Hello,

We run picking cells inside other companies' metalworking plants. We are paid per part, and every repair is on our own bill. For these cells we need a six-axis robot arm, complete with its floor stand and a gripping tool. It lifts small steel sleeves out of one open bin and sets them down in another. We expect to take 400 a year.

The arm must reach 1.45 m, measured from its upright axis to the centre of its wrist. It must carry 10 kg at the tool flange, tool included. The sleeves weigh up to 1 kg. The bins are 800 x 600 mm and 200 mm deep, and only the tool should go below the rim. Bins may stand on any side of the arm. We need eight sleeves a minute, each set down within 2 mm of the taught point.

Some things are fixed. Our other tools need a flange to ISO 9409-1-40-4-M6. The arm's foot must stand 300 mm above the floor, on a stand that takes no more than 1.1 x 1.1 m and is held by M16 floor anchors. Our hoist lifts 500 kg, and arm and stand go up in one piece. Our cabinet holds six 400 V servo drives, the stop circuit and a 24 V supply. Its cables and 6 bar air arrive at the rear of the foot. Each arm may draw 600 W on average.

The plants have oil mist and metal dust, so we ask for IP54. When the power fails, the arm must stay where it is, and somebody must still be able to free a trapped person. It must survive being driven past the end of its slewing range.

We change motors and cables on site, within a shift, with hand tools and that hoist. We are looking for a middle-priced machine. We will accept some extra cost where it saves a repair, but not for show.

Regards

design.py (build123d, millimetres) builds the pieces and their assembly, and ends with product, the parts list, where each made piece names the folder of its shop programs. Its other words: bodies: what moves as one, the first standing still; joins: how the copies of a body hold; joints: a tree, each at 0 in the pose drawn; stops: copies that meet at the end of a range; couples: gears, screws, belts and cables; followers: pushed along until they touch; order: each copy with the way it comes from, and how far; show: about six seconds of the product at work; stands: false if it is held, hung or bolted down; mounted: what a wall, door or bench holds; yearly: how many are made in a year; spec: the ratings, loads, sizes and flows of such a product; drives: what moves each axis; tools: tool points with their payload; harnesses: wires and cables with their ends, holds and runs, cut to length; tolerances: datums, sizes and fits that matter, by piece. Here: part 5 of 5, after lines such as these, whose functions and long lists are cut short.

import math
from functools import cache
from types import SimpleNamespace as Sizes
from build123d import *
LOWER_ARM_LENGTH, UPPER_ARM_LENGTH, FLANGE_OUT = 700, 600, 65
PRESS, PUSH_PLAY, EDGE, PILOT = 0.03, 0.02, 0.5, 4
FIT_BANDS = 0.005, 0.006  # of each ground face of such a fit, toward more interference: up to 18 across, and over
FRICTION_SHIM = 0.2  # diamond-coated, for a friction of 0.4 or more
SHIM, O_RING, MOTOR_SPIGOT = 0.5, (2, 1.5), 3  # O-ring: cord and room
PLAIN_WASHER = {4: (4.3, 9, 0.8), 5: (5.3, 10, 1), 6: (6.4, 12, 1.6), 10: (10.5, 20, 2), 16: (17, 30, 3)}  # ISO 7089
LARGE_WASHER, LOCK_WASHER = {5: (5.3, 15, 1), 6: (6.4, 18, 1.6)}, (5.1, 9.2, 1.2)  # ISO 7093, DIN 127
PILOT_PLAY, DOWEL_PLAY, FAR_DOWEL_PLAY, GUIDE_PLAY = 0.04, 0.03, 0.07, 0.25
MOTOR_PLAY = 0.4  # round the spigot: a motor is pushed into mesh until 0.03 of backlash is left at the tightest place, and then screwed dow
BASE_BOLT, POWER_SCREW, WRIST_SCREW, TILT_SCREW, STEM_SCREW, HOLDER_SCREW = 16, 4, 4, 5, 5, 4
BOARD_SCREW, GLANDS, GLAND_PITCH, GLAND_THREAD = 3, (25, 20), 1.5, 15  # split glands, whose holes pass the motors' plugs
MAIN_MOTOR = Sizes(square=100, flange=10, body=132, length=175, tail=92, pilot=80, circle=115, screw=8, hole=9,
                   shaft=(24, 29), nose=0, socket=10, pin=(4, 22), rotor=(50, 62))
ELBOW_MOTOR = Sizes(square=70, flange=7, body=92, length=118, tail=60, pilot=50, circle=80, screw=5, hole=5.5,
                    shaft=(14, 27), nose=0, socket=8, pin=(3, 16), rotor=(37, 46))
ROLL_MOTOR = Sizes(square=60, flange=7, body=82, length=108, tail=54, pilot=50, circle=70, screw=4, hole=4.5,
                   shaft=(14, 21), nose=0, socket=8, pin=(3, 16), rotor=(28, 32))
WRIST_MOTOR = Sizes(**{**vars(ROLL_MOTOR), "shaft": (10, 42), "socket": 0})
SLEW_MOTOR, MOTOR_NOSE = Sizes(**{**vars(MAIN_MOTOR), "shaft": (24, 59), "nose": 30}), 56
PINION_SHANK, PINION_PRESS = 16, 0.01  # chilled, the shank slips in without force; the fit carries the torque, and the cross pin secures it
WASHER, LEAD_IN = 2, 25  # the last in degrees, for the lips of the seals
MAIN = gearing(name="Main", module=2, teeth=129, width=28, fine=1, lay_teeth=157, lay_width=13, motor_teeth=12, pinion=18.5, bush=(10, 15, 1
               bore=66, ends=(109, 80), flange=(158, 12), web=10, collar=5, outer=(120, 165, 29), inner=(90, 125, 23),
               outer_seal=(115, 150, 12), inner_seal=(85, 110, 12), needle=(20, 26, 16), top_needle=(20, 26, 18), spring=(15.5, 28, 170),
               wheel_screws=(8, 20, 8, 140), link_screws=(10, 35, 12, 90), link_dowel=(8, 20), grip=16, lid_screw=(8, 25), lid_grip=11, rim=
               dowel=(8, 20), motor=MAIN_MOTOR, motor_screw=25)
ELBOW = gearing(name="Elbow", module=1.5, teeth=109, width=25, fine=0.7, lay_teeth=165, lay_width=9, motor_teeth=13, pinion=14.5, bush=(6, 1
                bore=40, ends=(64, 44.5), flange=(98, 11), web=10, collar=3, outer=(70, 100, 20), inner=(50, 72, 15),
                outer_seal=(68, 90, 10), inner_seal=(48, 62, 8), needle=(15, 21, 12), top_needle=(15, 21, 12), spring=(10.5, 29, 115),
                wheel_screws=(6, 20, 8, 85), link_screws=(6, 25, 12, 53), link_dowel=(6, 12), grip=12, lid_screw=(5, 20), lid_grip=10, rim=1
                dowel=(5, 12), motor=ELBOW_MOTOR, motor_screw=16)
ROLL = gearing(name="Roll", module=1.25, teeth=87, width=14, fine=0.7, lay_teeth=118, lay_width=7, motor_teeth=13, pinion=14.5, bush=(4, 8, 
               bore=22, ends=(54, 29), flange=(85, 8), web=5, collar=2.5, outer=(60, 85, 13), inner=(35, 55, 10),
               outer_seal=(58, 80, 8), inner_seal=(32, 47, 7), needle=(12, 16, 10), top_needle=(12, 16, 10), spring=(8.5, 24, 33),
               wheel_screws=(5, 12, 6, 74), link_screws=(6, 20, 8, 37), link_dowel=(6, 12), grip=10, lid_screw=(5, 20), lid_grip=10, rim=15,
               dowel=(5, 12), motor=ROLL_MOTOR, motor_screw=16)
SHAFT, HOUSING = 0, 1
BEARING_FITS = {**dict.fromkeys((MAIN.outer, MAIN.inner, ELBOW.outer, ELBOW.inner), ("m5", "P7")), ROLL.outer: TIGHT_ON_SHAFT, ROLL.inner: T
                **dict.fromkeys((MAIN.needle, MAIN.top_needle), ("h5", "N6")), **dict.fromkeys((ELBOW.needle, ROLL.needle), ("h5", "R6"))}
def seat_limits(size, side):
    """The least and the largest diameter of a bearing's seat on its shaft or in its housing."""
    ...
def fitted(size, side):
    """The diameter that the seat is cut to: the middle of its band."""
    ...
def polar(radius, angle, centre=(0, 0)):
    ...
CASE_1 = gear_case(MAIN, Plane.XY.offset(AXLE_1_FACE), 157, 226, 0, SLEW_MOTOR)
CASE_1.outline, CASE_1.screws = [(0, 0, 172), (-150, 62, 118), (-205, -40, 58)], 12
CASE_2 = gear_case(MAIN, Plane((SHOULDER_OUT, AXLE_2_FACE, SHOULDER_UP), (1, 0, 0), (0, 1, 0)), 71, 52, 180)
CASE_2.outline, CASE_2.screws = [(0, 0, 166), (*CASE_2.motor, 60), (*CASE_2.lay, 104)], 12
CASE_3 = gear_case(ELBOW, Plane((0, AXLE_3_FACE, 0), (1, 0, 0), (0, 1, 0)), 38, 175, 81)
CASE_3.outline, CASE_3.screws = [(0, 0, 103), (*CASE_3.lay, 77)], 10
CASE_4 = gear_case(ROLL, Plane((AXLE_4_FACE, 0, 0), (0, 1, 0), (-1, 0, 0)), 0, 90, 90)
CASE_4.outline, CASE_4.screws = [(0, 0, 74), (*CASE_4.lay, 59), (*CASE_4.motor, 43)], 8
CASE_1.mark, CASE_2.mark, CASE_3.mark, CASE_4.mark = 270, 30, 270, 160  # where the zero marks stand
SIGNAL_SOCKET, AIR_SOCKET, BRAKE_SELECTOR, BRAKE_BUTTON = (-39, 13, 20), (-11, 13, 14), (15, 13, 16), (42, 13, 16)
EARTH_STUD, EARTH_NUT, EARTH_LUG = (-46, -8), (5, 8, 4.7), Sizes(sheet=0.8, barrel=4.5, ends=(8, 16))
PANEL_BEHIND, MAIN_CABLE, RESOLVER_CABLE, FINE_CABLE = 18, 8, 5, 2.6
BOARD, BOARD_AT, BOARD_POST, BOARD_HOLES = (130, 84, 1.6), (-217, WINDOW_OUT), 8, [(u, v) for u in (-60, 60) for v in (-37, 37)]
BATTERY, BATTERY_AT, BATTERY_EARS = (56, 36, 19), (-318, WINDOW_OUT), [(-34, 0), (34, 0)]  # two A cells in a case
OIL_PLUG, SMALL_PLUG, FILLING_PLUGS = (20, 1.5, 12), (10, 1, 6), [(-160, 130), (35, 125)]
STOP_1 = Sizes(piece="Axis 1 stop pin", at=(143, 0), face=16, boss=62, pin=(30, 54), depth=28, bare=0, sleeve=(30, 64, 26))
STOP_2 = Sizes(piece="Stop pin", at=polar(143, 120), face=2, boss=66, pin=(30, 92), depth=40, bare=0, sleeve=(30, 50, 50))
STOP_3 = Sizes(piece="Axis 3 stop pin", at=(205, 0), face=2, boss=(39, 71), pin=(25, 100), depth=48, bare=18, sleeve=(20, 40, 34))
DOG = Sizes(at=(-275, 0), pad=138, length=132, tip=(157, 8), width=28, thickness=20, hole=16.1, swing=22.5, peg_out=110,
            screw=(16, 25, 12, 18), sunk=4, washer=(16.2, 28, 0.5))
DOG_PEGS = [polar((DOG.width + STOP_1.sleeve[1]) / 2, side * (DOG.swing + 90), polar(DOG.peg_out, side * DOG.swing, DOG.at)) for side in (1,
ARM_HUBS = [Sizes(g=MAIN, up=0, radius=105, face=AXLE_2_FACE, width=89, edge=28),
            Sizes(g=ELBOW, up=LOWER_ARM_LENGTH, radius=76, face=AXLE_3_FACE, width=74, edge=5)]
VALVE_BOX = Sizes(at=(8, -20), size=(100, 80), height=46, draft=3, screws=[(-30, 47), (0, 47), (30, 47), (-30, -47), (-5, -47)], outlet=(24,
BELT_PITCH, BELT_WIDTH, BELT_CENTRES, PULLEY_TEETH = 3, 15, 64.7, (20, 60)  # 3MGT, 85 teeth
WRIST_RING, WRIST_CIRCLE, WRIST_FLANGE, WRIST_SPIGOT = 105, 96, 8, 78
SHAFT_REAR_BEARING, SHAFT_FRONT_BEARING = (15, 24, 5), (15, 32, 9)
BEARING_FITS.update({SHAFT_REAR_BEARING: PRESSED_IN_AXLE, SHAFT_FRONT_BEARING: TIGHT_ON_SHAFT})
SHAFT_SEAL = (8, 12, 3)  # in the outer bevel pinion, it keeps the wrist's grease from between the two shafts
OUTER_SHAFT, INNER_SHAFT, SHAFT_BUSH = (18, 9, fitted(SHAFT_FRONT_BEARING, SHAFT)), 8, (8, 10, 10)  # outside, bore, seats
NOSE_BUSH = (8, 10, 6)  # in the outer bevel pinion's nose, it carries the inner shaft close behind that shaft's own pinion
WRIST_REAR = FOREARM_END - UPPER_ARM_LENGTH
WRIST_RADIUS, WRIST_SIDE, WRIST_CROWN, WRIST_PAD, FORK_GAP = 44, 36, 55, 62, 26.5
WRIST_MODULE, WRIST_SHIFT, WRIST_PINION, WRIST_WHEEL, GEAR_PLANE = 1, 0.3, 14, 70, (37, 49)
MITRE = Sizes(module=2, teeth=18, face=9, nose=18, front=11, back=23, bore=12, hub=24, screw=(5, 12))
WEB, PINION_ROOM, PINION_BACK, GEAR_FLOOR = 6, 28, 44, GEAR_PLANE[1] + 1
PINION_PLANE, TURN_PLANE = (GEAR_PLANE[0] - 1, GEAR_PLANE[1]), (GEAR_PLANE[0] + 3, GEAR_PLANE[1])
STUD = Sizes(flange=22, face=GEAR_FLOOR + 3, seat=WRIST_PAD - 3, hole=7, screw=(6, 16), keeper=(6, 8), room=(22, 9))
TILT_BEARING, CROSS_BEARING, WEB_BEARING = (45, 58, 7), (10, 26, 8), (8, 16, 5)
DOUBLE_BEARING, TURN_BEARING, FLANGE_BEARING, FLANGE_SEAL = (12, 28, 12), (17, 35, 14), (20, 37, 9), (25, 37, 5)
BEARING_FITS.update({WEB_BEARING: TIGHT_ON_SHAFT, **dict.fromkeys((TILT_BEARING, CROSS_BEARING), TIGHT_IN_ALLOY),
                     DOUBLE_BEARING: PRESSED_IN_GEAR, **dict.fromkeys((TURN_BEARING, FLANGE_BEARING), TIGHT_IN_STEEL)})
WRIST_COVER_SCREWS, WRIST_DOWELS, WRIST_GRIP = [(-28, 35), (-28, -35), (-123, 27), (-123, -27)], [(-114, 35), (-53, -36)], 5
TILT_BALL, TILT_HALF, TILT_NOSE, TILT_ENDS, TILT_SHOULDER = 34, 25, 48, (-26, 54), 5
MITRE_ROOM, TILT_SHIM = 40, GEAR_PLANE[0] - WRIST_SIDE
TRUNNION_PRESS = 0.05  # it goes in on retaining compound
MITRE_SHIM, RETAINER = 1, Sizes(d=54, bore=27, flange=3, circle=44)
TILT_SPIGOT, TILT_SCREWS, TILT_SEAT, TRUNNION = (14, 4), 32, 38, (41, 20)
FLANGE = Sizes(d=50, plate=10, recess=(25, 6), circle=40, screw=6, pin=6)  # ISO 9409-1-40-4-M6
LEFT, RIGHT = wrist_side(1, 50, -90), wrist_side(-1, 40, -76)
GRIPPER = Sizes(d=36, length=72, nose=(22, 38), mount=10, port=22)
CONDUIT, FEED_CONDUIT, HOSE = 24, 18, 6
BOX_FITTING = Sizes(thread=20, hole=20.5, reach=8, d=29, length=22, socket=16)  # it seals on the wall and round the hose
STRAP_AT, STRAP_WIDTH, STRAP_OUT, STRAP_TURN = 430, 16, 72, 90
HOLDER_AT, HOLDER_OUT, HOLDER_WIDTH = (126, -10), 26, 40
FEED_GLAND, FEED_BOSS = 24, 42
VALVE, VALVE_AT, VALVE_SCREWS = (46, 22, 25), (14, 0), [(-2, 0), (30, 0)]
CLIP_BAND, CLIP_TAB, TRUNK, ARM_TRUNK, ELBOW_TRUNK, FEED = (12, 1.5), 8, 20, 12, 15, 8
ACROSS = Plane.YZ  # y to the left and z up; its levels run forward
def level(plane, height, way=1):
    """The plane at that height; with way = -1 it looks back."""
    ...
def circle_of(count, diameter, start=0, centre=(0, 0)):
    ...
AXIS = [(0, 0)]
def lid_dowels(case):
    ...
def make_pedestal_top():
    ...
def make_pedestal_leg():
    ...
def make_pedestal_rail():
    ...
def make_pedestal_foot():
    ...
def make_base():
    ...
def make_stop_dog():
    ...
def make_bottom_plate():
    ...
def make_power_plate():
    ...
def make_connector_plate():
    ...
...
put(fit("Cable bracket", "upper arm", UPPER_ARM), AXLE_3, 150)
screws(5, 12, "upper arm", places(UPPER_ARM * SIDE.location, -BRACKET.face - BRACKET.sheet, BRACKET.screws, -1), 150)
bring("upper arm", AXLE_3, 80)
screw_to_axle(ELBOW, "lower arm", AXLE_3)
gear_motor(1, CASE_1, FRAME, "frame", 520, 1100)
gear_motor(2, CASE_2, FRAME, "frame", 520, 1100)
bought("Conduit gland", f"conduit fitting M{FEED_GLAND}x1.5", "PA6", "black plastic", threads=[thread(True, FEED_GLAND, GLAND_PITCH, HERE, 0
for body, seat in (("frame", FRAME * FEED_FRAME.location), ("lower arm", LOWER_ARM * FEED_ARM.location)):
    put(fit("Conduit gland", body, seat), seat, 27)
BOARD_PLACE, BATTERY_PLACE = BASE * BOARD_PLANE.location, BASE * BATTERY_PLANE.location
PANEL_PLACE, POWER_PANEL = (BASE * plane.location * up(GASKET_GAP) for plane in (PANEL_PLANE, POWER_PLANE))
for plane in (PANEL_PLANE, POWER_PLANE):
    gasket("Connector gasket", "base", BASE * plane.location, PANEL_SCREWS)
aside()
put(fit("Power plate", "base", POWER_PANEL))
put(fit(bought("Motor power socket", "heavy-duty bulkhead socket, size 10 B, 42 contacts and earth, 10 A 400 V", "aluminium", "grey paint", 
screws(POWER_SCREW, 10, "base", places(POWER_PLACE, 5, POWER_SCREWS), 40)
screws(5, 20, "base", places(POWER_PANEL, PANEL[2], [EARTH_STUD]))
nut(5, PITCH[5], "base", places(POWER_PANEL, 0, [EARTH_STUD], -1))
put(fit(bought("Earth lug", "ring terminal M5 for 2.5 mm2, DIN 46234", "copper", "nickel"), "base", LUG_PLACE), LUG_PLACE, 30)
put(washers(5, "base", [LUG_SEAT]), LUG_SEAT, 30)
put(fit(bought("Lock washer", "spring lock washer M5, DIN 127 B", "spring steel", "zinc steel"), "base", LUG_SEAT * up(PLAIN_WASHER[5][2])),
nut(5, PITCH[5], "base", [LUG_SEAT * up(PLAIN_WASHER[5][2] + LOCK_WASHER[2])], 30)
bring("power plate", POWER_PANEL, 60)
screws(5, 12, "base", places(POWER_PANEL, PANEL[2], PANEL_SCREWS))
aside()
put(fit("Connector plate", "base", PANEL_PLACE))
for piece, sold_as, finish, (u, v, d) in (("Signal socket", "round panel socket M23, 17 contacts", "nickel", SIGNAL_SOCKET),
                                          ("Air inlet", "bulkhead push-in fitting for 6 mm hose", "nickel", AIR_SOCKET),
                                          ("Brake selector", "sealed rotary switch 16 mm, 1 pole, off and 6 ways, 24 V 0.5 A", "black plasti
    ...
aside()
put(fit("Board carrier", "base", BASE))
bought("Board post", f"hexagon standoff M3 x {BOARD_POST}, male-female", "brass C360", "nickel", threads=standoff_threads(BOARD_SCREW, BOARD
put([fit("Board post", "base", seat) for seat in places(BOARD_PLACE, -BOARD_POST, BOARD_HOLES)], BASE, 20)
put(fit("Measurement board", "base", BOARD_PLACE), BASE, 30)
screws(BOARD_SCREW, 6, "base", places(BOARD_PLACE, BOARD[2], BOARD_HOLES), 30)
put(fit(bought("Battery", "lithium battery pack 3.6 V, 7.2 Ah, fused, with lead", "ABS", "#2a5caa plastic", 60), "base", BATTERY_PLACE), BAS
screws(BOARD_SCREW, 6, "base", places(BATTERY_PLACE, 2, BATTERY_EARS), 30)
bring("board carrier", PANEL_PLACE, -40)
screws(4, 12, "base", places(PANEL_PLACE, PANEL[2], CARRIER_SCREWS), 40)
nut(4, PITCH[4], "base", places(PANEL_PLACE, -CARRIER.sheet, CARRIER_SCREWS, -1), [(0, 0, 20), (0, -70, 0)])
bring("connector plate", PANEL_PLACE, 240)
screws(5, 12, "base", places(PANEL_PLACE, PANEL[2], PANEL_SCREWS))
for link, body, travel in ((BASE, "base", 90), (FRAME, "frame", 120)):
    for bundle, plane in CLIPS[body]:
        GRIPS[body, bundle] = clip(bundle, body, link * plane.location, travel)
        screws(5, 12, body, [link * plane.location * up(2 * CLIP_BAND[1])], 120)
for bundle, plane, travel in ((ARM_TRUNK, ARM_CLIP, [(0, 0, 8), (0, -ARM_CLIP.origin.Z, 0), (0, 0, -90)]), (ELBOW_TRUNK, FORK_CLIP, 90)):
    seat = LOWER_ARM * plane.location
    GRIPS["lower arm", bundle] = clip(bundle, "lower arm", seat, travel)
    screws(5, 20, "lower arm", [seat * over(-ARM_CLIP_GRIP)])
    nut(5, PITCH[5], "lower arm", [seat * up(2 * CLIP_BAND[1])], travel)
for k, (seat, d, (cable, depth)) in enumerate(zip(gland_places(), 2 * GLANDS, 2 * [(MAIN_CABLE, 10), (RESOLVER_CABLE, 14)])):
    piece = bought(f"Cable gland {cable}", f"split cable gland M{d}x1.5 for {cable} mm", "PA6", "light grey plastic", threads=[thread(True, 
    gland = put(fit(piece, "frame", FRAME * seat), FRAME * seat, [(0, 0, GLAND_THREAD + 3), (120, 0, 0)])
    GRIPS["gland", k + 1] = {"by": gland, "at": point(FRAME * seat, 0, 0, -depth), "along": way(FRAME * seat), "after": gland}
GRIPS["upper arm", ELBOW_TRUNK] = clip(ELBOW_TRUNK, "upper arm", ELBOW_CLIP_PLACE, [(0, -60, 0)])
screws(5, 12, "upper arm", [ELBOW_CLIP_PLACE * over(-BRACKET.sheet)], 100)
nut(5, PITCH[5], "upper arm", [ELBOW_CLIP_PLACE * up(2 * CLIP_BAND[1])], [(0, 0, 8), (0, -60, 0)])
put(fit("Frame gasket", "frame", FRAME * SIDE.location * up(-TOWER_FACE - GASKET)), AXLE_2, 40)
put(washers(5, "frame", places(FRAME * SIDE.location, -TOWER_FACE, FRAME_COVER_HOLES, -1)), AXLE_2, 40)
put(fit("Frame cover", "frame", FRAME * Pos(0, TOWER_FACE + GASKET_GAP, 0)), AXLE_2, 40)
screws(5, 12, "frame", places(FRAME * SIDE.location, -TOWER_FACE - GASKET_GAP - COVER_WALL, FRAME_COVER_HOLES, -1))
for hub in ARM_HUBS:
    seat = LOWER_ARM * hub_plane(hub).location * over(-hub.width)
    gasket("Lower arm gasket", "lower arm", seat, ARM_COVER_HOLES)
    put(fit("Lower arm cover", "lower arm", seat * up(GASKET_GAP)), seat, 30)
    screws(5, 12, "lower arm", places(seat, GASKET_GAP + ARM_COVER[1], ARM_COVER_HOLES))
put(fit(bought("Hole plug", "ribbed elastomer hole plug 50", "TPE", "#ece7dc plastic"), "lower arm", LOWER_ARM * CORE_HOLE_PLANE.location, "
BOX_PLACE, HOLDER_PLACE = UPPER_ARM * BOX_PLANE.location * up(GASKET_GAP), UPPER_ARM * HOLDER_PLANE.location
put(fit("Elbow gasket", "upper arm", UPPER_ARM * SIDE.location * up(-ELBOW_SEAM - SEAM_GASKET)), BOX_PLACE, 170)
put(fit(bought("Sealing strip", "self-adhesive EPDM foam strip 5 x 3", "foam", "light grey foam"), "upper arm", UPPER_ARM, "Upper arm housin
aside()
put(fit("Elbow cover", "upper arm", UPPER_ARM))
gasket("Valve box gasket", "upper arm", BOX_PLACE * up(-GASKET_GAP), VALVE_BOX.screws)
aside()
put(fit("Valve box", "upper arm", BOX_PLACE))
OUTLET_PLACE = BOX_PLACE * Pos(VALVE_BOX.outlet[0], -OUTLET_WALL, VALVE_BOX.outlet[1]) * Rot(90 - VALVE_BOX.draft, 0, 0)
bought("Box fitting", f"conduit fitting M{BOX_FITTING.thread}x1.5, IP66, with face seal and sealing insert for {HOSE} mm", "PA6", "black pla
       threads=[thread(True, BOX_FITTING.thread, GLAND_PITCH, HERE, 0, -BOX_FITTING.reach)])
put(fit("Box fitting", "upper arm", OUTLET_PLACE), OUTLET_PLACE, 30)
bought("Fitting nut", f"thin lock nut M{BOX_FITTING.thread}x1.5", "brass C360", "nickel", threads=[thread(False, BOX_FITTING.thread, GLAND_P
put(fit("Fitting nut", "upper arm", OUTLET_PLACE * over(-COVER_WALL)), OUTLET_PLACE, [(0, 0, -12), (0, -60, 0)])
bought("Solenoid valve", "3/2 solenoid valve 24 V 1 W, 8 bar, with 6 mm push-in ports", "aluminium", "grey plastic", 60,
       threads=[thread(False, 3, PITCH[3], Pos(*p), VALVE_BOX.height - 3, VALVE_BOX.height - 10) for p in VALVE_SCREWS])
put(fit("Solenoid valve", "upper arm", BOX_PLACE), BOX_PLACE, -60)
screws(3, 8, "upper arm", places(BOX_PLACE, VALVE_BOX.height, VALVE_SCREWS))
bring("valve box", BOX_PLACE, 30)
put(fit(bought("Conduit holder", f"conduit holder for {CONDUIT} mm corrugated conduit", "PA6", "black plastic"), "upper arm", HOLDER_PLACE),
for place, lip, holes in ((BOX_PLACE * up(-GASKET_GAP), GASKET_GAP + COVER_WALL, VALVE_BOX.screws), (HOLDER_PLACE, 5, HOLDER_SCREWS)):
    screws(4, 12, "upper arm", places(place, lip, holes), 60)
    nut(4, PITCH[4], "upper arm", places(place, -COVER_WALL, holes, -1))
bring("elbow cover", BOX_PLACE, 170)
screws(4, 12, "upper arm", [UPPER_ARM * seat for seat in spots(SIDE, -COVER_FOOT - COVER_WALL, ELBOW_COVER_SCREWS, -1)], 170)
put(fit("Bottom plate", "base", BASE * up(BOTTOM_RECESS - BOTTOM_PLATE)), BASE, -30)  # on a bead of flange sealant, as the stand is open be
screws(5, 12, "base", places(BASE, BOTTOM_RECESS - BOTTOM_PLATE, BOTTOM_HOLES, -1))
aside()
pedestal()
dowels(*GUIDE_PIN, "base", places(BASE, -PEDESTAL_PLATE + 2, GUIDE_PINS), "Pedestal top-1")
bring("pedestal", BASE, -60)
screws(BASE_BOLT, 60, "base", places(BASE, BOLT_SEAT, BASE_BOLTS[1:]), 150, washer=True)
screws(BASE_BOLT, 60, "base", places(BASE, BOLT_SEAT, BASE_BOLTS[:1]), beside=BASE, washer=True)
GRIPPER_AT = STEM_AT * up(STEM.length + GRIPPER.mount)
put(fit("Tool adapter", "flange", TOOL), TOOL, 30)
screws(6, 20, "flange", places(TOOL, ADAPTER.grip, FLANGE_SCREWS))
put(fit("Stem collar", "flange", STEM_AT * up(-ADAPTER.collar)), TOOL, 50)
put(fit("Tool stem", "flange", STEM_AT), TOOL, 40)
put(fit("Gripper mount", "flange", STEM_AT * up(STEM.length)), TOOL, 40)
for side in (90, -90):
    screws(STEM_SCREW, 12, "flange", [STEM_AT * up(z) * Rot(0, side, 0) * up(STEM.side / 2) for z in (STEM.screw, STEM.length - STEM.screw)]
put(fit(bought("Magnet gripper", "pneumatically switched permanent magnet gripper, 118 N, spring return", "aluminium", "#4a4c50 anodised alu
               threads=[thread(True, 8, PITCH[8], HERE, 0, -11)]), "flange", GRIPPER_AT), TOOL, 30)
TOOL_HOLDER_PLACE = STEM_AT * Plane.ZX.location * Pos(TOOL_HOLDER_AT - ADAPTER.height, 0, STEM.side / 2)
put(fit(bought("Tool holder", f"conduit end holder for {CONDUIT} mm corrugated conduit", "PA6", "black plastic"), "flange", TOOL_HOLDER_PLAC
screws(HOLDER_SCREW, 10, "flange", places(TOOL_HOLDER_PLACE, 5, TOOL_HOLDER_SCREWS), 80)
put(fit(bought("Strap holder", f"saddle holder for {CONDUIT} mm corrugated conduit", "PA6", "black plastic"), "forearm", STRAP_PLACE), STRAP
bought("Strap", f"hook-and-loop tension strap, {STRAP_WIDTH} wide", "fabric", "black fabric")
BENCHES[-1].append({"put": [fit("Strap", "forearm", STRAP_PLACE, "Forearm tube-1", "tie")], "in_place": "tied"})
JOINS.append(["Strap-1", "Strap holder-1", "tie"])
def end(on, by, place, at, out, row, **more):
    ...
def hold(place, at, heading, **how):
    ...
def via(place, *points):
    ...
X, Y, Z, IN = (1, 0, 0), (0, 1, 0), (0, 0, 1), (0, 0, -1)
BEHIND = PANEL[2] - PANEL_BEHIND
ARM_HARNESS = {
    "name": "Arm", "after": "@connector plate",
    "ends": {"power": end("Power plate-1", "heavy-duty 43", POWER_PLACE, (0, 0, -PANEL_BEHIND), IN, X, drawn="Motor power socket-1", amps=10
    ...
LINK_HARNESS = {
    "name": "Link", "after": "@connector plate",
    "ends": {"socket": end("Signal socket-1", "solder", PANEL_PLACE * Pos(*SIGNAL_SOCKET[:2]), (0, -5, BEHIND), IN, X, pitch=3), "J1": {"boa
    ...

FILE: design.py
RELEASE_HARNESS = {
    "name": "Brake release", "after": "@connector plate",
    "ends": {"socket": end("Signal socket-1", "solder", PANEL_PLACE, (*SIGNAL_SOCKET[:2], BEHIND), IN, X, pitch=2),
             "selector": end("Brake selector-1", "solder", PANEL_PLACE, (*BRAKE_SELECTOR[:2], BEHIND), IN, X, pitch=2),
             "button": end("Brake release button-1", "solder", PANEL_PLACE, (*BRAKE_BUTTON[:2], BEHIND), IN, X, pitch=6)},
    "holds": {"fork": hold(PANEL_PLACE, (*BRAKE_SELECTOR[:2], BEHIND - 30), IN)},
    "runs": [["selector", 30, "fork"], ["fork", 90, *via(BASE, (-322, 82, 62)), "socket"], ["fork", 46, "button"]],
    "wires": [["+24V_RELEASE", "socket.13", "button.1", "AWG24 red", 0.02], ["RELEASE", "button.2", "selector.7", "AWG24 orange", 0.02],
              *([f"RELEASE{axis}", f"selector.{axis}", f"socket.{6 + axis}", f"AWG24 {colour}", 0.02]
                for axis, colour in enumerate(("white", "brown", "green", "yellow", "grey", "pink"), 1))],
}
BATTERY_HARNESS = {
    "name": "Battery", "after": "@connector plate",
    "ends": {"pack": end("Battery-1", "lead", BATTERY_PLACE, (-BATTERY[0] / 2, 0, 12), (-1, 0, 0), Y, pitch=2.5), "J4": {"board": "Measurement board-1", "ref": "J4"}},
    "runs": [{"via": ["pack", 215, *via(BASE, (-295, 30, 55), (-190, 43, 70)), "J4"], "cover": "twisted"}],
    "wires": [["VBAT", "pack.1", "J4.1", "AWG24 red", 0.01], ["GND", "pack.2", "J4.2", "AWG24 black", 0.01]],
}
TOOL_HARNESS = {
    "name": "Tool hose",
    "ends": {"port": end("Solenoid valve-1", "fitting", BOX_PLACE, (VALVE_BOX.outlet[0], -VALVE[1] / 2, VALVE_BOX.outlet[1]), (0, -1, 0), X),
             "gripper": end("Magnet gripper-1", "fitting", GRIPPER_AT, (0, GRIPPER.d / 2 + 16, GRIPPER.port - 8), IN, X)},
    "holds": {"box": hold(OUTLET_PLACE, (0, 0, BOX_FITTING.length - BOX_FITTING.socket + 2), Z, by="Box fitting-1"),
              "cover": hold(HOLDER_PLACE, (0, 0, HOLDER_OUT), Y, by="Conduit holder-1"), "strap": hold(FOREARM, (STRAP_AT, *polar(STRAP_OUT, STRAP_TURN)), X, by="Strap holder-1"),
              "tool": hold(TOOL_HOLDER_PLACE * TOOL_CLAMP.location, (0, 0, 0), Z, by="Tool holder-1")},
    "runs": [["port", 35.7, "box"],
             {"via": ["box", 290, *via(UPPER_ARM, (-15, 155, -120), (35, 160, -152), (90, 155, -110)),
                      "cover", 560, *via(UPPER_ARM, (145, 125, 105), (175, 70, 146), (263, 5, 112), (355, 0, 78)),
                      "strap", 690, *via(UPPER_ARM, (531, 0, 92), (609, 0, 112), (700, 0, 100), (770, 0, 40), (795, -15, -40), (770, -30, -120)), "tool"], "cover": "conduit 17"},
             ["tool", 225, *via(TOOL_HOLDER_PLACE, (50, 0, 16)), "gripper"]],
    "cables": [{"kind": "blue PU hose 6x4", "d": HOSE, "from": "port", "to": "gripper"}],
}


def copies(piece, shape):
    return [place * shape for place in PLACES[piece]]


if __name__ == "__main__":
    assembly = Compound(children=[
        *copies("Pedestal top", make_pedestal_top()),  # Pedestal top
        *copies("Pedestal leg", make_pedestal_leg()),  # Pedestal leg
        *copies("Pedestal rail", make_pedestal_rail()),  # Pedestal rail
        *copies("Pedestal foot", make_pedestal_foot()),  # Pedestal foot
        *copies("Base", make_base()),  # Base
        *copies("Frame", make_frame()),  # Frame
        *copies("Axis 1 lid", make_axis_1_lid()),  # Axis 1 lid
        *copies("Axis 2 lid", make_axis_2_lid()),  # Axis 2 lid
        *copies("Lower arm", make_lower_arm()),  # Lower arm
        *copies("Upper arm housing", make_upper_arm_housing()),  # Upper arm housing
        *copies("Axis 3 lid", make_axis_3_lid()),  # Axis 3 lid
        *copies("Axis 4 lid", make_axis_4_lid()),  # Axis 4 lid
        *copies("Forearm tube", make_forearm_tube()),  # Forearm tube
        *copies("Wrist housing", make_wrist_housing()),  # Wrist housing
        *copies("Left wrist cover", make_left_wrist_cover()),  # Left wrist cover
        *copies("Right wrist cover", make_right_wrist_cover()),  # Right wrist cover
        *copies("Frame cover", make_frame_cover()),  # Frame cover
        *copies("Elbow cover", make_elbow_cover()),  # Elbow cover
        *copies("Valve box", make_valve_box()),  # Valve box
        *copies("Lower arm cover", make_lower_arm_cover()),  # Lower arm cover
        *copies("Bottom plate", make_bottom_plate()),  # Bottom plate
        *copies("Connector plate", make_connector_plate()),  # Connector plate
        *copies("Power plate", make_power_plate()),  # Power plate
        *copies("Cable bracket", make_cable_bracket()),  # Cable bracket
        *copies("Board carrier", make_board_carrier()),  # Board carrier
        *copies("Stop dog", make_stop_dog()),  # Stop dog
        *copies("Cable liner", make_cable_liner()),  # Cable liner
        *copies("Cable bush", make_cable_bush()),  # Cable bush
        *copies("Connector gasket", make_connector_gasket()),  # Connector gasket
        *copies("Frame gasket", make_frame_gasket()),  # Frame gasket
        *copies("Lower arm gasket", make_lower_arm_gasket()),  # Lower arm gasket
        *copies("Elbow gasket", make_elbow_gasket()),  # Elbow gasket
        *copies("Valve box gasket", make_valve_box_gasket()),  # Valve box gasket
        *copies("Bearing retainer", make_bearing_retainer()),  # Bearing retainer
        *copies("Motor plate", make_motor_plate()),  # Motor plate
        *copies("Pillar", make_pillar()),  # Pillar
        *copies("Main axle", make_main_axle()),  # Main axle
        *copies("Elbow axle", make_elbow_axle()),  # Elbow axle
        *copies("Roll axle", make_roll_axle()),  # Roll axle
        *copies("Trunnion", make_trunnion()),  # Trunnion
        *copies("Tool flange", make_tool_flange()),  # Tool flange
        *copies("Outer drive shaft", make_outer_drive_shaft()),  # Outer drive shaft
        *copies("Inner drive shaft", make_inner_drive_shaft()),  # Inner drive shaft
        *copies("Idler pin", make_idler_pin()),  # Idler pin
        *copies("Stop pin", make_stop_pin()),  # Stop pin
        *copies("Axis 1 stop pin", make_axis_1_stop_pin()),  # Axis 1 stop pin
        *copies("Axis 3 stop pin", make_axis_3_stop_pin()),  # Axis 3 stop pin
        *copies("Main final wheel", make_main_final_wheel()),  # Main final wheel
        *copies("Main intermediate shaft", make_main_intermediate_shaft()),  # Main intermediate shaft
        *copies("Main intermediate wheel", make_main_intermediate_wheel()),  # Main intermediate wheel
        *copies("Elbow final wheel", make_elbow_final_wheel()),  # Elbow final wheel
        *copies("Elbow intermediate shaft", make_elbow_intermediate_shaft()),  # Elbow intermediate shaft
        *copies("Elbow intermediate wheel", make_elbow_intermediate_wheel()),  # Elbow intermediate wheel
        *copies("Roll final wheel", make_roll_final_wheel()),  # Roll final wheel
        *copies("Roll intermediate shaft", make_roll_intermediate_shaft()),  # Roll intermediate shaft
        *copies("Roll intermediate wheel", make_roll_intermediate_wheel()),  # Roll intermediate wheel
        *copies("Main motor pinion", make_main_motor_pinion()),  # Main motor pinion
        *copies("Small motor pinion", make_small_motor_pinion()),  # Small motor pinion
        *copies("Cross shaft", make_cross_shaft()),  # Cross shaft
        *copies("Axis 5 idler", make_axis_5_idler()),  # Axis 5 idler
        *copies("Axis 6 idler", make_axis_6_idler()),  # Axis 6 idler
        *copies("Tilt wheel", make_tilt_wheel()),  # Tilt wheel
        *copies("Turn wheel", make_turn_wheel()),  # Turn wheel
        *copies("Tilt body", make_tilt_body()),  # Tilt body
        *copies("Tool adapter", make_tool_adapter()),  # Tool adapter
        *copies("Stem collar", make_stem_collar()),  # Stem collar
        *copies("Tool stem", make_tool_stem()),  # Tool stem
        *copies("Gripper mount", make_gripper_mount()),  # Gripper mount
        *copies("Measurement board", make_measurement_board()),  # Measurement board
        *copies("Main motor", make_motor(MAIN_MOTOR)),  # Main motor
        *copies("Main motor rotor", make_rotor(MAIN_MOTOR)),  # Main motor rotor

        *copies("Slew motor", make_motor(SLEW_MOTOR)),  # Slew motor
        *copies("Slew motor rotor", make_rotor(SLEW_MOTOR)),  # Slew motor rotor
        *copies("Elbow motor", make_motor(ELBOW_MOTOR)),  # Elbow motor
        *copies("Elbow motor rotor", make_rotor(ELBOW_MOTOR)),  # Elbow motor rotor
        *copies("Roll motor", make_motor(ROLL_MOTOR)),  # Roll motor
        *copies("Roll motor rotor", make_rotor(ROLL_MOTOR)),  # Roll motor rotor
        *copies("Wrist motor", make_motor(WRIST_MOTOR)),  # Wrist motor
        *copies("Wrist motor rotor", make_rotor(WRIST_MOTOR)),  # Wrist motor rotor
        *copies("Seal 85", make_seal(MAIN.inner_seal)),  # Seal 85
        *copies("Bearing 32918 outer", make_taper_bearing(MAIN.inner, outer=True)),  # Bearing 32918 outer
        *copies("Bearing 32918 inner", make_taper_bearing(MAIN.inner, outer=False)),  # Bearing 32918 inner
        *copies("Grease ring", make_grease_ring(MAIN.inner)),  # Grease ring
        *copies("Wave spring 20", make_wave_spring(MAIN)),  # Wave spring 20
        *copies("Thrust bush 20", make_thrust_bush(MAIN)),  # Thrust bush 20
        *copies("Friction shim 157", make_final_wheel_shim(MAIN)),  # Friction shim 157
        *copies("Bearing HK2018RS outer", make_needle_bearing(MAIN.top_needle, outer=True)),  # Bearing HK2018RS outer
        *copies("Bearing HK2018RS inner", make_needle_bearing(MAIN.top_needle, outer=False)),  # Bearing HK2018RS inner
        *copies("Screw M8x20", make_screw(8, 20)),  # Screw M8x20
        *copies("Bearing 32924 outer", make_taper_bearing(MAIN.outer, outer=True)),  # Bearing 32924 outer
        *copies("Bearing 32924 inner", make_taper_bearing(MAIN.outer, outer=False)),  # Bearing 32924 inner
        *copies("Dowel 8x20", make_pin(8, 20)),  # Dowel 8x20
        *copies("Shim 165", make_shim(MAIN.outer, MAIN.outer_seal[1])),  # Shim 165
        *copies("Bearing HK2016 outer", make_needle_bearing(MAIN.needle, outer=True)),  # Bearing HK2016 outer
        *copies("Bearing HK2016 inner", make_needle_bearing(MAIN.needle, outer=False)),  # Bearing HK2016 inner
        *copies("Screw M8x25", make_screw(8, 25)),  # Screw M8x25
        *copies("Seal 115", make_seal(MAIN.outer_seal)),  # Seal 115
        *copies("Friction shim 108", make_friction_shim(MAIN)),  # Friction shim 108
        *copies("Oil plug M20", make_plug(*OIL_PLUG)),  # Oil plug M20
        *copies("Oil plug M10", make_plug(*SMALL_PLUG)),  # Oil plug M10
        *copies("Damper 64x26", make_damper(STOP_1)),  # Damper 64x26
        *copies("Damper 50x50", make_damper(STOP_2)),  # Damper 50x50
        *copies("Dog washer", make_washer(*DOG.washer)),  # Dog washer
        *copies("Shoulder screw", make_shoulder_screw(*DOG.screw)),  # Shoulder screw
        *copies("Screw M10x35", make_screw(10, 35)),  # Screw M10x35
        *copies("Washer M10", make_washer(*PLAIN_WASHER[10])),  # Washer M10
        *copies("Seal 48", make_seal(ELBOW.inner_seal)),  # Seal 48
        *copies("Bearing 32910 outer", make_taper_bearing(ELBOW.inner, outer=True)),  # Bearing 32910 outer
        *copies("Bearing 32910 inner", make_taper_bearing(ELBOW.inner, outer=False)),  # Bearing 32910 inner
        *copies("Wave spring 15", make_wave_spring(ELBOW)),  # Wave spring 15
        *copies("Thrust bush 15", make_thrust_bush(ELBOW)),  # Thrust bush 15
        *copies("Friction shim 97", make_final_wheel_shim(ELBOW)),  # Friction shim 97
        *copies("Bearing HK1512 outer", make_needle_bearing(ELBOW.needle, outer=True)),  # Bearing HK1512 outer
        *copies("Bearing HK1512 inner", make_needle_bearing(ELBOW.needle, outer=False)),  # Bearing HK1512 inner
        *copies("Screw M6x20", make_screw(6, 20)),  # Screw M6x20
        *copies("Bearing 32914 outer", make_taper_bearing(ELBOW.outer, outer=True)),  # Bearing 32914 outer
        *copies("Bearing 32914 inner", make_taper_bearing(ELBOW.outer, outer=False)),  # Bearing 32914 inner
        *copies("Dowel 5x12", make_pin(5, 12)),  # Dowel 5x12
        *copies("Shim 100", make_shim(ELBOW.outer, ELBOW.outer_seal[1])),  # Shim 100
        *copies("Screw M5x20", make_screw(5, 20)),  # Screw M5x20
        *copies("Seal 68", make_seal(ELBOW.outer_seal)),  # Seal 68
        *copies("Dowel 6x12", make_pin(6, 12)),  # Dowel 6x12
        *copies("Friction shim 63", make_friction_shim(ELBOW)),  # Friction shim 63
        *copies("Seal 32", make_seal(ROLL.inner_seal)),  # Seal 32
        *copies("Bearing 61907 outer", make_bearing(ROLL.inner, outer=True)),  # Bearing 61907 outer
        *copies("Bearing 61907 inner", make_bearing(ROLL.inner, outer=False)),  # Bearing 61907 inner
        *copies("Wave spring 12", make_wave_spring(ROLL)),  # Wave spring 12
        *copies("Thrust bush 12", make_thrust_bush(ROLL)),  # Thrust bush 12
        *copies("Friction shim 84", make_final_wheel_shim(ROLL)),  # Friction shim 84
        *copies("Bearing HK1210 outer", make_needle_bearing(ROLL.needle, outer=True)),  # Bearing HK1210 outer
        *copies("Bearing HK1210 inner", make_needle_bearing(ROLL.needle, outer=False)),  # Bearing HK1210 inner
        *copies("Screw M5x12", make_screw(5, 12)),  # Screw M5x12
        *copies("Bearing 61912 outer", make_bearing(ROLL.outer, outer=True)),  # Bearing 61912 outer
        *copies("Bearing 61912 inner", make_bearing(ROLL.outer, outer=False)),  # Bearing 61912 inner
        *copies("Shim 85", make_shim(ROLL.outer, ROLL.outer_seal[1])),  # Shim 85
        *copies("Seal 58", make_seal(ROLL.outer_seal)),  # Seal 58
        *copies("Friction shim 53", make_friction_shim(ROLL)),  # Friction shim 53
        *copies("Damper 40x34", make_damper(STOP_3)),  # Damper 40x34
        *copies("Washer M6", make_washer(*PLAIN_WASHER[6])),  # Washer M6
        *copies("Shaft bush", make_ring(SHAFT_BUSH[0] + 0.05, *SHAFT_BUSH[1:])),  # Shaft bush
        *copies("Bearing 6002 outer", make_bearing(SHAFT_FRONT_BEARING, outer=True)),  # Bearing 6002 outer
        *copies("Bearing 6002 inner", make_bearing(SHAFT_FRONT_BEARING, outer=False)),  # Bearing 6002 inner
        *copies("Outer bevel pinion", make_outer_bevel_pinion()),  # Outer bevel pinion
        *copies("Inner bevel pinion", make_inner_bevel_pinion()),  # Inner bevel pinion
        *copies("Shaft washer", make_ring(INNER_SHAFT + 0.1, 13, WASHER - 0.1)),  # Shaft washer
        *copies("Pinion washer", make_ring(INNER_SHAFT + 0.1, 13, WASHER - 0.1)),  # Pinion washer
        *copies("Seal 8", make_seal(SHAFT_SEAL)),  # Seal 8
        *copies("Nose bush", make_ring(NOSE_BUSH[0] + 0.05, *NOSE_BUSH[1:])),  # Nose bush
        *copies("Shim 32", make_shim(SHAFT_FRONT_BEARING, RETAINER.bore)),  # Shim 32
        *copies("Screw M4x12", make_screw(4, 12)),  # Screw M4x12
        *copies("Bearing 71904 outer", make_bearing(FLANGE_BEARING, outer=True)),  # Bearing 71904 outer
        *copies("Bearing 71904 inner", make_bearing(FLANGE_BEARING, outer=False)),  # Bearing 71904 inner
        *copies("Flange spacer", make_ring(FLANGE_BEARING[0] + 0.1, FLANGE_SEAL[0], TILT_SHOULDER)),  # Flange spacer
        *copies("Seal 25", make_seal(FLANGE_SEAL)),  # Seal 25
        *copies("Shim 25", make_washer(MITRE.bore + 0.1, FLANGE_SEAL[0], MITRE_SHIM)),  # Shim 25
        *copies("Mitre gear", make_mitre_gear()),  # Mitre gear
        *copies("Large washer M5", make_washer(*LARGE_WASHER[5])),  # Large washer M5
        *copies("Sealing cap", make_sealing_cap()),  # Sealing cap
        *copies("Bearing 688 outer", make_bearing(WEB_BEARING, outer=True)),  # Bearing 688 outer
        *copies("Bearing 688 inner", make_bearing(WEB_BEARING, outer=False)),  # Bearing 688 inner
        *copies("Bevel wheel", make_bevel_wheel()),  # Bevel wheel
        *copies("Bearing 61809 outer", make_bearing(TILT_BEARING, outer=True)),  # Bearing 61809 outer
        *copies("Bearing 61809 inner", make_bearing(TILT_BEARING, outer=False)),  # Bearing 61809 inner
        *copies("Friction shim 44", make_wheel_shim(TILT_SPIGOT[0], TILT_BEARING[0], circle_of(4, TILT_SCREWS, 45), TILT_SCREW)),  # Friction shim 44
        *copies("Shim 49", make_washer(TILT_BEARING[0] + 0.1, TILT_BEARING[0] + 4, TILT_SHIM)),  # Shim 49
        *copies("Bearing 3003 outer", make_bearing(TURN_BEARING, outer=True)),  # Bearing 3003 outer
        *copies("Bearing 3003 inner", make_bearing(TURN_BEARING, outer=False)),  # Bearing 3003 inner
        *copies("Dowel 4x10", make_pin(4, 10)),  # Dowel 4x10
        *copies("Shim 12", make_washer(CROSS_BEARING[0] + 0.1, CROSS_BEARING[0] + 2, SHIM)),  # Shim 12
        *copies("Bearing 6000 outer", make_bearing(CROSS_BEARING, outer=True)),  # Bearing 6000 outer
        *copies("Bearing 6000 inner", make_bearing(CROSS_BEARING, outer=False)),  # Bearing 6000 inner
        *copies("Friction shim 22", make_washer(STUD.hole, STUD.flange, FRICTION_SHIM)),  # Friction shim 22
        *copies("Bearing 3001 outer", make_bearing(DOUBLE_BEARING, outer=True)),  # Bearing 3001 outer
        *copies("Bearing 3001 inner", make_bearing(DOUBLE_BEARING, outer=False)),  # Bearing 3001 inner
        *copies("Large washer M6", make_washer(*LARGE_WASHER[6])),  # Large washer M6
        *copies("Shim 21", make_washer(MITRE.bore + 0.1, TURN_BEARING[0] + 4, MITRE_SHIM)),  # Shim 21
        *copies("Screw M6x8", make_screw(6, 8)),  # Screw M6x8
        *copies("Screw M6x16", make_screw(6, 16)),  # Screw M6x16
        *copies("Screw M4x16", make_screw(4, 16)),  # Screw M4x16
        *copies("Bearing 61802 outer", make_bearing(SHAFT_REAR_BEARING, outer=True)),  # Bearing 61802 outer
        *copies("Bearing 61802 inner", make_bearing(SHAFT_REAR_BEARING, outer=False)),  # Bearing 61802 inner
        *copies("Timing belt", make_belt()),  # Timing belt
        *copies("Outer shaft pulley", make_pulley(PULLEY_TEETH[1], OUTER_SHAFT[2])),  # Outer shaft pulley
        *copies("Inner shaft pulley", make_pulley(PULLEY_TEETH[1], INNER_SHAFT)),  # Inner shaft pulley
        *copies("Screw M5x70", make_screw(5, 70)),  # Screw M5x70
        *copies("Motor pulley", make_pulley(PULLEY_TEETH[0], WRIST_MOTOR.shaft[0])),  # Motor pulley
        *copies("Washer M4", make_washer(*PLAIN_WASHER[4])),  # Washer M4
        *copies("O-ring 50", make_o_ring(ROLL_MOTOR)),  # O-ring 50
        *copies("Spring pin 3", make_spring_pin(*ELBOW_MOTOR.pin)),  # Spring pin 3
        *copies("Screw M5x16", make_screw(5, 16)),  # Screw M5x16
        *copies("Screw M6x25", make_screw(6, 25)),  # Screw M6x25
        *copies("O-ring 80", make_o_ring(MAIN_MOTOR)),  # O-ring 80
        *copies("Spring pin 4", make_spring_pin(*MAIN_MOTOR.pin)),  # Spring pin 4
        *copies("Conduit gland", make_gland(FEED_GLAND, FEED_CONDUIT)),  # Conduit gland
        *copies("Washer M5", make_washer(*PLAIN_WASHER[5])),  # Washer M5
        *copies("Motor power socket", make_power_socket()),  # Motor power socket
        *copies("Screw M4x10", make_screw(4, 10)),  # Screw M4x10
        *copies("Signal socket", make_panel_part(SIGNAL_SOCKET[2], 20, PANEL_BEHIND, 15)),  # Signal socket
        *copies("Nut M20", make_nut(20, 24, 3)),  # Nut M20
        *copies("Air inlet", make_panel_part(AIR_SOCKET[2], 12, PANEL_BEHIND, 6)),  # Air inlet
        *copies("Nut M14", make_nut(14, 17, 3)),  # Nut M14
        *copies("Brake selector", make_selector()),  # Brake selector
        *copies("Nut M16", make_nut(16, 19, 3)),  # Nut M16
        *copies("Brake release button", make_panel_part(BRAKE_BUTTON[2], 8, PANEL_BEHIND, 13)),  # Brake release button
        *copies("Nut M5", make_nut(*EARTH_NUT)),  # Nut M5
        *copies("Earth lug", make_earth_lug()),  # Earth lug
        *copies("Lock washer", make_washer(*LOCK_WASHER)),  # Lock washer
        *copies("Board post", make_standoff(3, 5.5, BOARD_POST)),  # Board post
        *copies("Screw M3x6", make_screw(3, 6)),  # Screw M3x6
        *copies("Battery", make_battery()),  # Battery
        *copies("Nut M4", make_nut(4, 7, 3.2)),  # Nut M4
        *copies("Clip 20", make_clip(TRUNK)),  # Clip 20
        *copies("Clip 8", make_clip(FEED)),  # Clip 8
        *copies("Clip 12", make_clip(ARM_TRUNK)),  # Clip 12
        *copies("Clip 15", make_clip(ELBOW_TRUNK)),  # Clip 15
        *copies("Cable gland 8", make_gland(GLANDS[0], MAIN_CABLE)),  # Cable gland 8
        *copies("Cable gland 5", make_gland(GLANDS[1], RESOLVER_CABLE)),  # Cable gland 5
        *copies("Hole plug", make_hole_plug()),  # Hole plug
        *copies("Sealing strip", make_sealing_strip()),  # Sealing strip
        *copies("Solenoid valve", make_solenoid_valve()),  # Solenoid valve
        *copies("Screw M3x8", make_screw(3, 8)),  # Screw M3x8
        *copies("Box fitting", make_box_fitting()),  # Box fitting
        *copies("Fitting nut", make_nut(BOX_FITTING.thread, 24, 3)),  # Fitting nut
        *copies("Conduit holder", make_conduit_holder()),  # Conduit holder
        *copies("Dowel 16x40", make_pin(16, 40)),  # Dowel 16x40
        *copies("Screw M16x60", make_screw(16, 60)),  # Screw M16x60
        *copies("Washer M16", make_washer(*PLAIN_WASHER[16])),  # Washer M16
        *copies("Magnet gripper", make_gripper()),  # Magnet gripper
        *copies("Tool holder", make_tool_holder()),  # Tool holder
        *copies("Strap holder", make_strap_holder()),  # Strap holder
        *copies("Strap", make_strap()),  # Strap
    ])


# ================================================================ tolerances
CLOSE, WIDE, DOWELS, WIDE_DOWELS = 0.04, 0.07, 0.05, 0.06  # position zones; the wide ones for the large cases of axes 1 and 2


def held(d, size, height, plane=Plane.XY, at=AXIS[0], position=None):
    """A round feature with its band, by a point on its skin."""
    return {"at": point(plane.location, *polar(d / 2, 90, at), height), "size": size, **({"position": position} if position else {})}


def seat_held(size, side, *place, **more):
    """A bearing's seat, with its limits counted from the diameter that it is cut to, which they take in."""
    d = fitted(size, side)
    under, above = (round(limit - d, 3) for limit in seat_limits(size, side))
    return held(d, [min(under, 0), above], *place, **more)


def tight(d, side, *place, **more):
    """A face of a shrink or press fit that carries torque: the sizes as drawn give the least interference."""
    band = FIT_BANDS[d > 18]
    return held(d, [0, band] if side == SHAFT else [-band, 0], *place, **more)


def face_held(radius, height, plane=Plane.XY, place=0.05):
    """A shoulder that a picked shim lies against, or that ends its chain."""
    return {"at": point(plane.location, 0, radius, height), "place": place}


def tolerate(piece, face, *features):
    """The datums are that face and the first feature."""
    entry = TOLERANCES.setdefault(piece, {"general": "ISO 2768-mK", "datums": [list(face), features[0]["at"]], "features": []})
    entry["features"] += features


TOLERANCES = {}
for number, (case, casting) in enumerate(((CASE_1, "Frame"), (CASE_2, "Frame"), (CASE_3, "Upper arm housing"), (CASE_4, "Upper arm housing")), 1):
    g, face = case.g, (*polar(case.outline[0][2] - 2, case.lay_angle + 180), case.g.split)
    zone, dowel_zone = (WIDE, WIDE_DOWELS) if g is MAIN else (CLOSE, DOWELS)
    tolerate(f"Axis {number} lid", face, seat_held(g.outer, HOUSING, g.split - 8, position=zone), seat_held(g.needle, HOUSING, g.split - 6, at=case.lay, position=zone),
             *(held(d, "JS7", g.split - 3, at=at, position=dowel_zone) for at, d in zip(lid_dowels(case), lid_dowel_holes(g))))
    tolerate(casting, point(case.plane.location, *face), seat_held(g.inner, HOUSING, g.floor + 5, case.plane, position=zone),
             seat_held(g.top_needle, HOUSING, g.floor + 6, case.plane, case.lay, zone), held(g.motor.pilot + MOTOR_PLAY, "H9", case.motor_at - 2, case.plane, case.motor, zone),
             *(held(g.dowel[0], "JS7", g.split + 3, case.plane, at, dowel_zone) for at in lid_dowels(case)))
for g in (MAIN, ELBOW, ROLL):
    tolerate(f"{g.name} axle", (axle_mouth(g) / 2 + 1.5, 0, -PILOT), seat_held(g.outer, SHAFT, g.outer_at + 5), seat_held(g.inner, SHAFT, g.floor + 5), held(g.ends[0], "h7", -2),
             held(g.wheel_pilot - PUSH_PLAY, "js5", g.web_at + 3))
    tolerate(f"{g.name} final wheel", (0, g.wheel_pilot / 2 + 2, g.web_at), held(g.wheel_pilot, "JS6", g.web_at + 3))
    tolerate(f"{g.name} intermediate shaft", (2, 0, g.lay_ends[1]), tight(g.wheel_fit, SHAFT, g.lay_wheel_at + 3),
             *(held(g.needle[0], BEARING_FITS[g.needle][SHAFT], height) for height in (g.split - 6, g.floor + 6)))
    tolerate(f"{g.name} intermediate wheel", (g.wheel_seat / 2 + 2, 0, 0), tight(g.wheel_seat, HOUSING, g.lay_width / 2))
for stop, casting, plane in ((STOP_1, "Axis 1 lid", Plane.XY), (STOP_2, "Axis 2 lid", Plane.XY), (STOP_3, "Upper arm housing", CASE_3.plane)):
    tolerate(stop.piece, (2, 0, 0), held(stop.pin[0] + PRESS, "js6", 10))
    tolerate(casting, (), held(stop.pin[0], "JS7", stop.face + 5, plane, stop.at))
tolerate("Roll axle", (), seat_held(SHAFT_REAR_BEARING, HOUSING, ROLL.top - 3))
for piece, g in (("Main motor pinion", MAIN), ("Small motor pinion", ELBOW)):
    tolerate(piece, (2, 0, PINION_SHANK), tight(g.motor.socket + PINION_PRESS, SHAFT, 3))

for piece, plane, g in (("Base", CASE_1.plane, MAIN), *(("Lower arm", hub_plane(hub), hub.g) for hub in ARM_HUBS), ("Forearm tube", level(Plane.XY, 0, -1), ROLL)):
    tolerate(piece, point(plane.location, g.ends[0] / 2 - 1.5, 0, -PILOT - FRICTION_SHIM), held(g.ends[0] + PILOT_PLAY, "H8", -2, plane))
tolerate("Base", (), *(held(STOP_1.pin[0], "JS7", DOG.pad - 5, at=at) for at in DOG_PEGS), held(DOG.screw[0], "H7", DOG.pad - 2, at=DOG.at))
tolerate("Inner drive shaft", (1, 0, 0), tight(INNER_SHAFT, SHAFT, INNER_SHAFT_END - INNER_SHAFT_START - 5))
tolerate("Outer drive shaft", (OUTER_SHAFT[2] / 2 - 1, 0, 0), seat_held(SHAFT_FRONT_BEARING, SHAFT, OUTER_SHAFT_END - SHAFT_START - 12), seat_held(SHAFT_REAR_BEARING, SHAFT, 32))
tolerate("Wrist housing", (WRIST_REAR, WRIST_RING / 2 - 2, 0), seat_held(SHAFT_FRONT_BEARING, HOUSING, WRIST_REAR + 5, ACROSS),
         face_held(PINION_ROOM / 2 + 1, SHAFT_SHOULDER, ACROSS))
for side, cover, idler in ((LEFT, "Left wrist cover", "Axis 5 idler"), (RIGHT, "Right wrist cover", "Axis 6 idler")):
    tolerate("Wrist housing", (), seat_held(TILT_BEARING, HOUSING, WRIST_SIDE - 3, side.plane, position=CLOSE),
             face_held(TILT_BEARING[1] / 2 - 1, WRIST_SIDE - TILT_BEARING[2], side.plane),
             seat_held(WEB_BEARING, HOUSING, WEB - 3, side.plane, (side.cross, 0), CLOSE), *(held(4, "JS7", WRIST_SIDE - 3, side.plane, at, CLOSE) for at in WRIST_DOWELS))
    tolerate(cover, (WRIST_RADIUS - 2, 0, WRIST_SIDE), seat_held(CROSS_BEARING, HOUSING, GEAR_FLOOR + 4, at=(side.cross, 0), position=CLOSE),
             *(held(4 + DOWEL_PLAY, "JS7", WRIST_SIDE + 2, at=at, position=CLOSE) for at in WRIST_DOWELS))
    tolerate(idler, (DOUBLE_BEARING[1] / 2 + 2, 0, GEAR_PLANE[0]), seat_held(DOUBLE_BEARING, HOUSING, GEAR_PLANE[0] + 6))
tolerate("Cross shaft", (2, 0, GEAR_FLOOR + CROSS_BEARING[2]), seat_held(CROSS_BEARING, SHAFT, GEAR_FLOOR + 4), seat_held(WEB_BEARING, SHAFT, WEB - 2))
tolerate("Turn wheel", (2, 0, TURN_PLANE[1]), seat_held(TURN_BEARING, SHAFT, MITRE_SEAT + 3), tight(MITRE_SHANK, SHAFT, MITRE.back - 3))
tolerate("Idler pin", (STUD.flange / 2 - 2, 0, STUD.face), seat_held(DOUBLE_BEARING, SHAFT, GEAR_PLANE[0] + 6))
tolerate("Tilt wheel", (TILT_BEARING[0] / 2 - 2, 0, TILT_HALF + FRICTION_SHIM), seat_held(TILT_BEARING, SHAFT, WRIST_SIDE - 3),
         held(TILT_SPIGOT[0] - PUSH_PLAY, "js6", TILT_HALF - 2), face_held(TILT_BEARING[0] / 2 + 1, GEAR_PLANE[0]))
tolerate("Trunnion", (TILT_BEARING[0] / 2 - 1, 0, TILT_HALF), seat_held(TILT_BEARING, SHAFT, WRIST_SIDE - 3), seat_held(TURN_BEARING, HOUSING, MITRE_SEAT + 3),
         held(TRUNNION[0] + TRUNNION_PRESS, "js5", TILT_HALF - 2), face_held(TILT_BEARING[0] / 2 + 1, WRIST_SIDE))
tolerate("Tilt body", (TILT_NOSE / 2 - 3, 0, TILT_ENDS[1]), *(seat_held(FLANGE_BEARING, HOUSING, height + 4) for height in FLANGE_BEARINGS),
         *(feature for d, plane in ((TRUNNION[0], level(TILT_SIDE, 0, -1)), (TILT_SPIGOT[0], TILT_SIDE))
           for feature in (held(d, "JS7", TILT_HALF - 2, plane, position=CLOSE), face_held(TILT_BEARING[0] / 2 - 1, TILT_HALF, plane))))
tolerate("Tool flange", (FLANGE.circle / 2, 0, FLANGE_OUT), seat_held(FLANGE_BEARING, SHAFT, FLANGE_BEARINGS[1]), tight(MITRE_SHANK, SHAFT, MITRE.back - 3),
         held(FLANGE.recess[0], "H7", FLANGE_OUT - 3), held(FLANGE.d, "h8", FLANGE_OUT - 3), held(FLANGE.pin, "H7", FLANGE_OUT - 3, at=polar(FLANGE.circle / 2, 90), position=DOWELS))
tolerate("Tool adapter", (FLANGE.circle / 2, 0, 0), held(FLANGE.recess[0] - PILOT_PLAY, "js7", -2))

product = {
    "name": "Six-axis bin picking robot arm",
    "yearly": 400,
    "pieces": PIECES,
    "bodies": BODIES,
    "joins": JOINS,
    "joints": JOINTS,
    "couples": COUPLES,
    "followers": FOLLOWERS,
    "stops": STOPS,
    "drives": sorted(DRIVES, key=lambda drive: drive["joint"]),
    "tools": [{"on": "Tool flange-1", "at": point(TOOL), "payload_kg": 10}],
    "harnesses": [ARM_HARNESS, LINK_HARNESS, RELEASE_HARNESS, BATTERY_HARNESS, TOOL_HARNESS],
    "order": BENCHES[0],
    "tolerances": TOLERANCES,
    "stands": False,
    "mounted": [f"Pedestal foot-{k + 1}" for k in range(4)],
    "show": [{"move": {"axis 2": 11, "axis 3": 3, "axis 5": -14}, "seconds": 1},
             {"move": {"axis 2": -14, "axis 3": -4, "axis 5": 18}, "seconds": 1},
             {"move": {"axis 1": 24, "axis 4": 70, "axis 5": -100, "axis 6": 90}, "seconds": 1.4},
             {"move": {"axis 1": 38, "axis 2": 4, "axis 3": -2, "axis 4": 0, "axis 5": -2, "axis 6": 38}, "seconds": 1.4},
             {"move": {"axis 2": 13, "axis 3": 3, "axis 5": -16}, "seconds": 0.7},
             {"move": {"axis 1": 0, "axis 2": 0, "axis 3": 0, "axis 5": 0, "axis 6": 0}, "seconds": 1.3}],
    # 250 kg of robot, with an estimated 123 kg of pedestal and 2 kg of tool and conduit
    "spec": {"grams": 375000, "watts": 600, "ip": 54, "mates": [["Tool flange-1", f"PCD {FLANGE.circle}"]]},
}
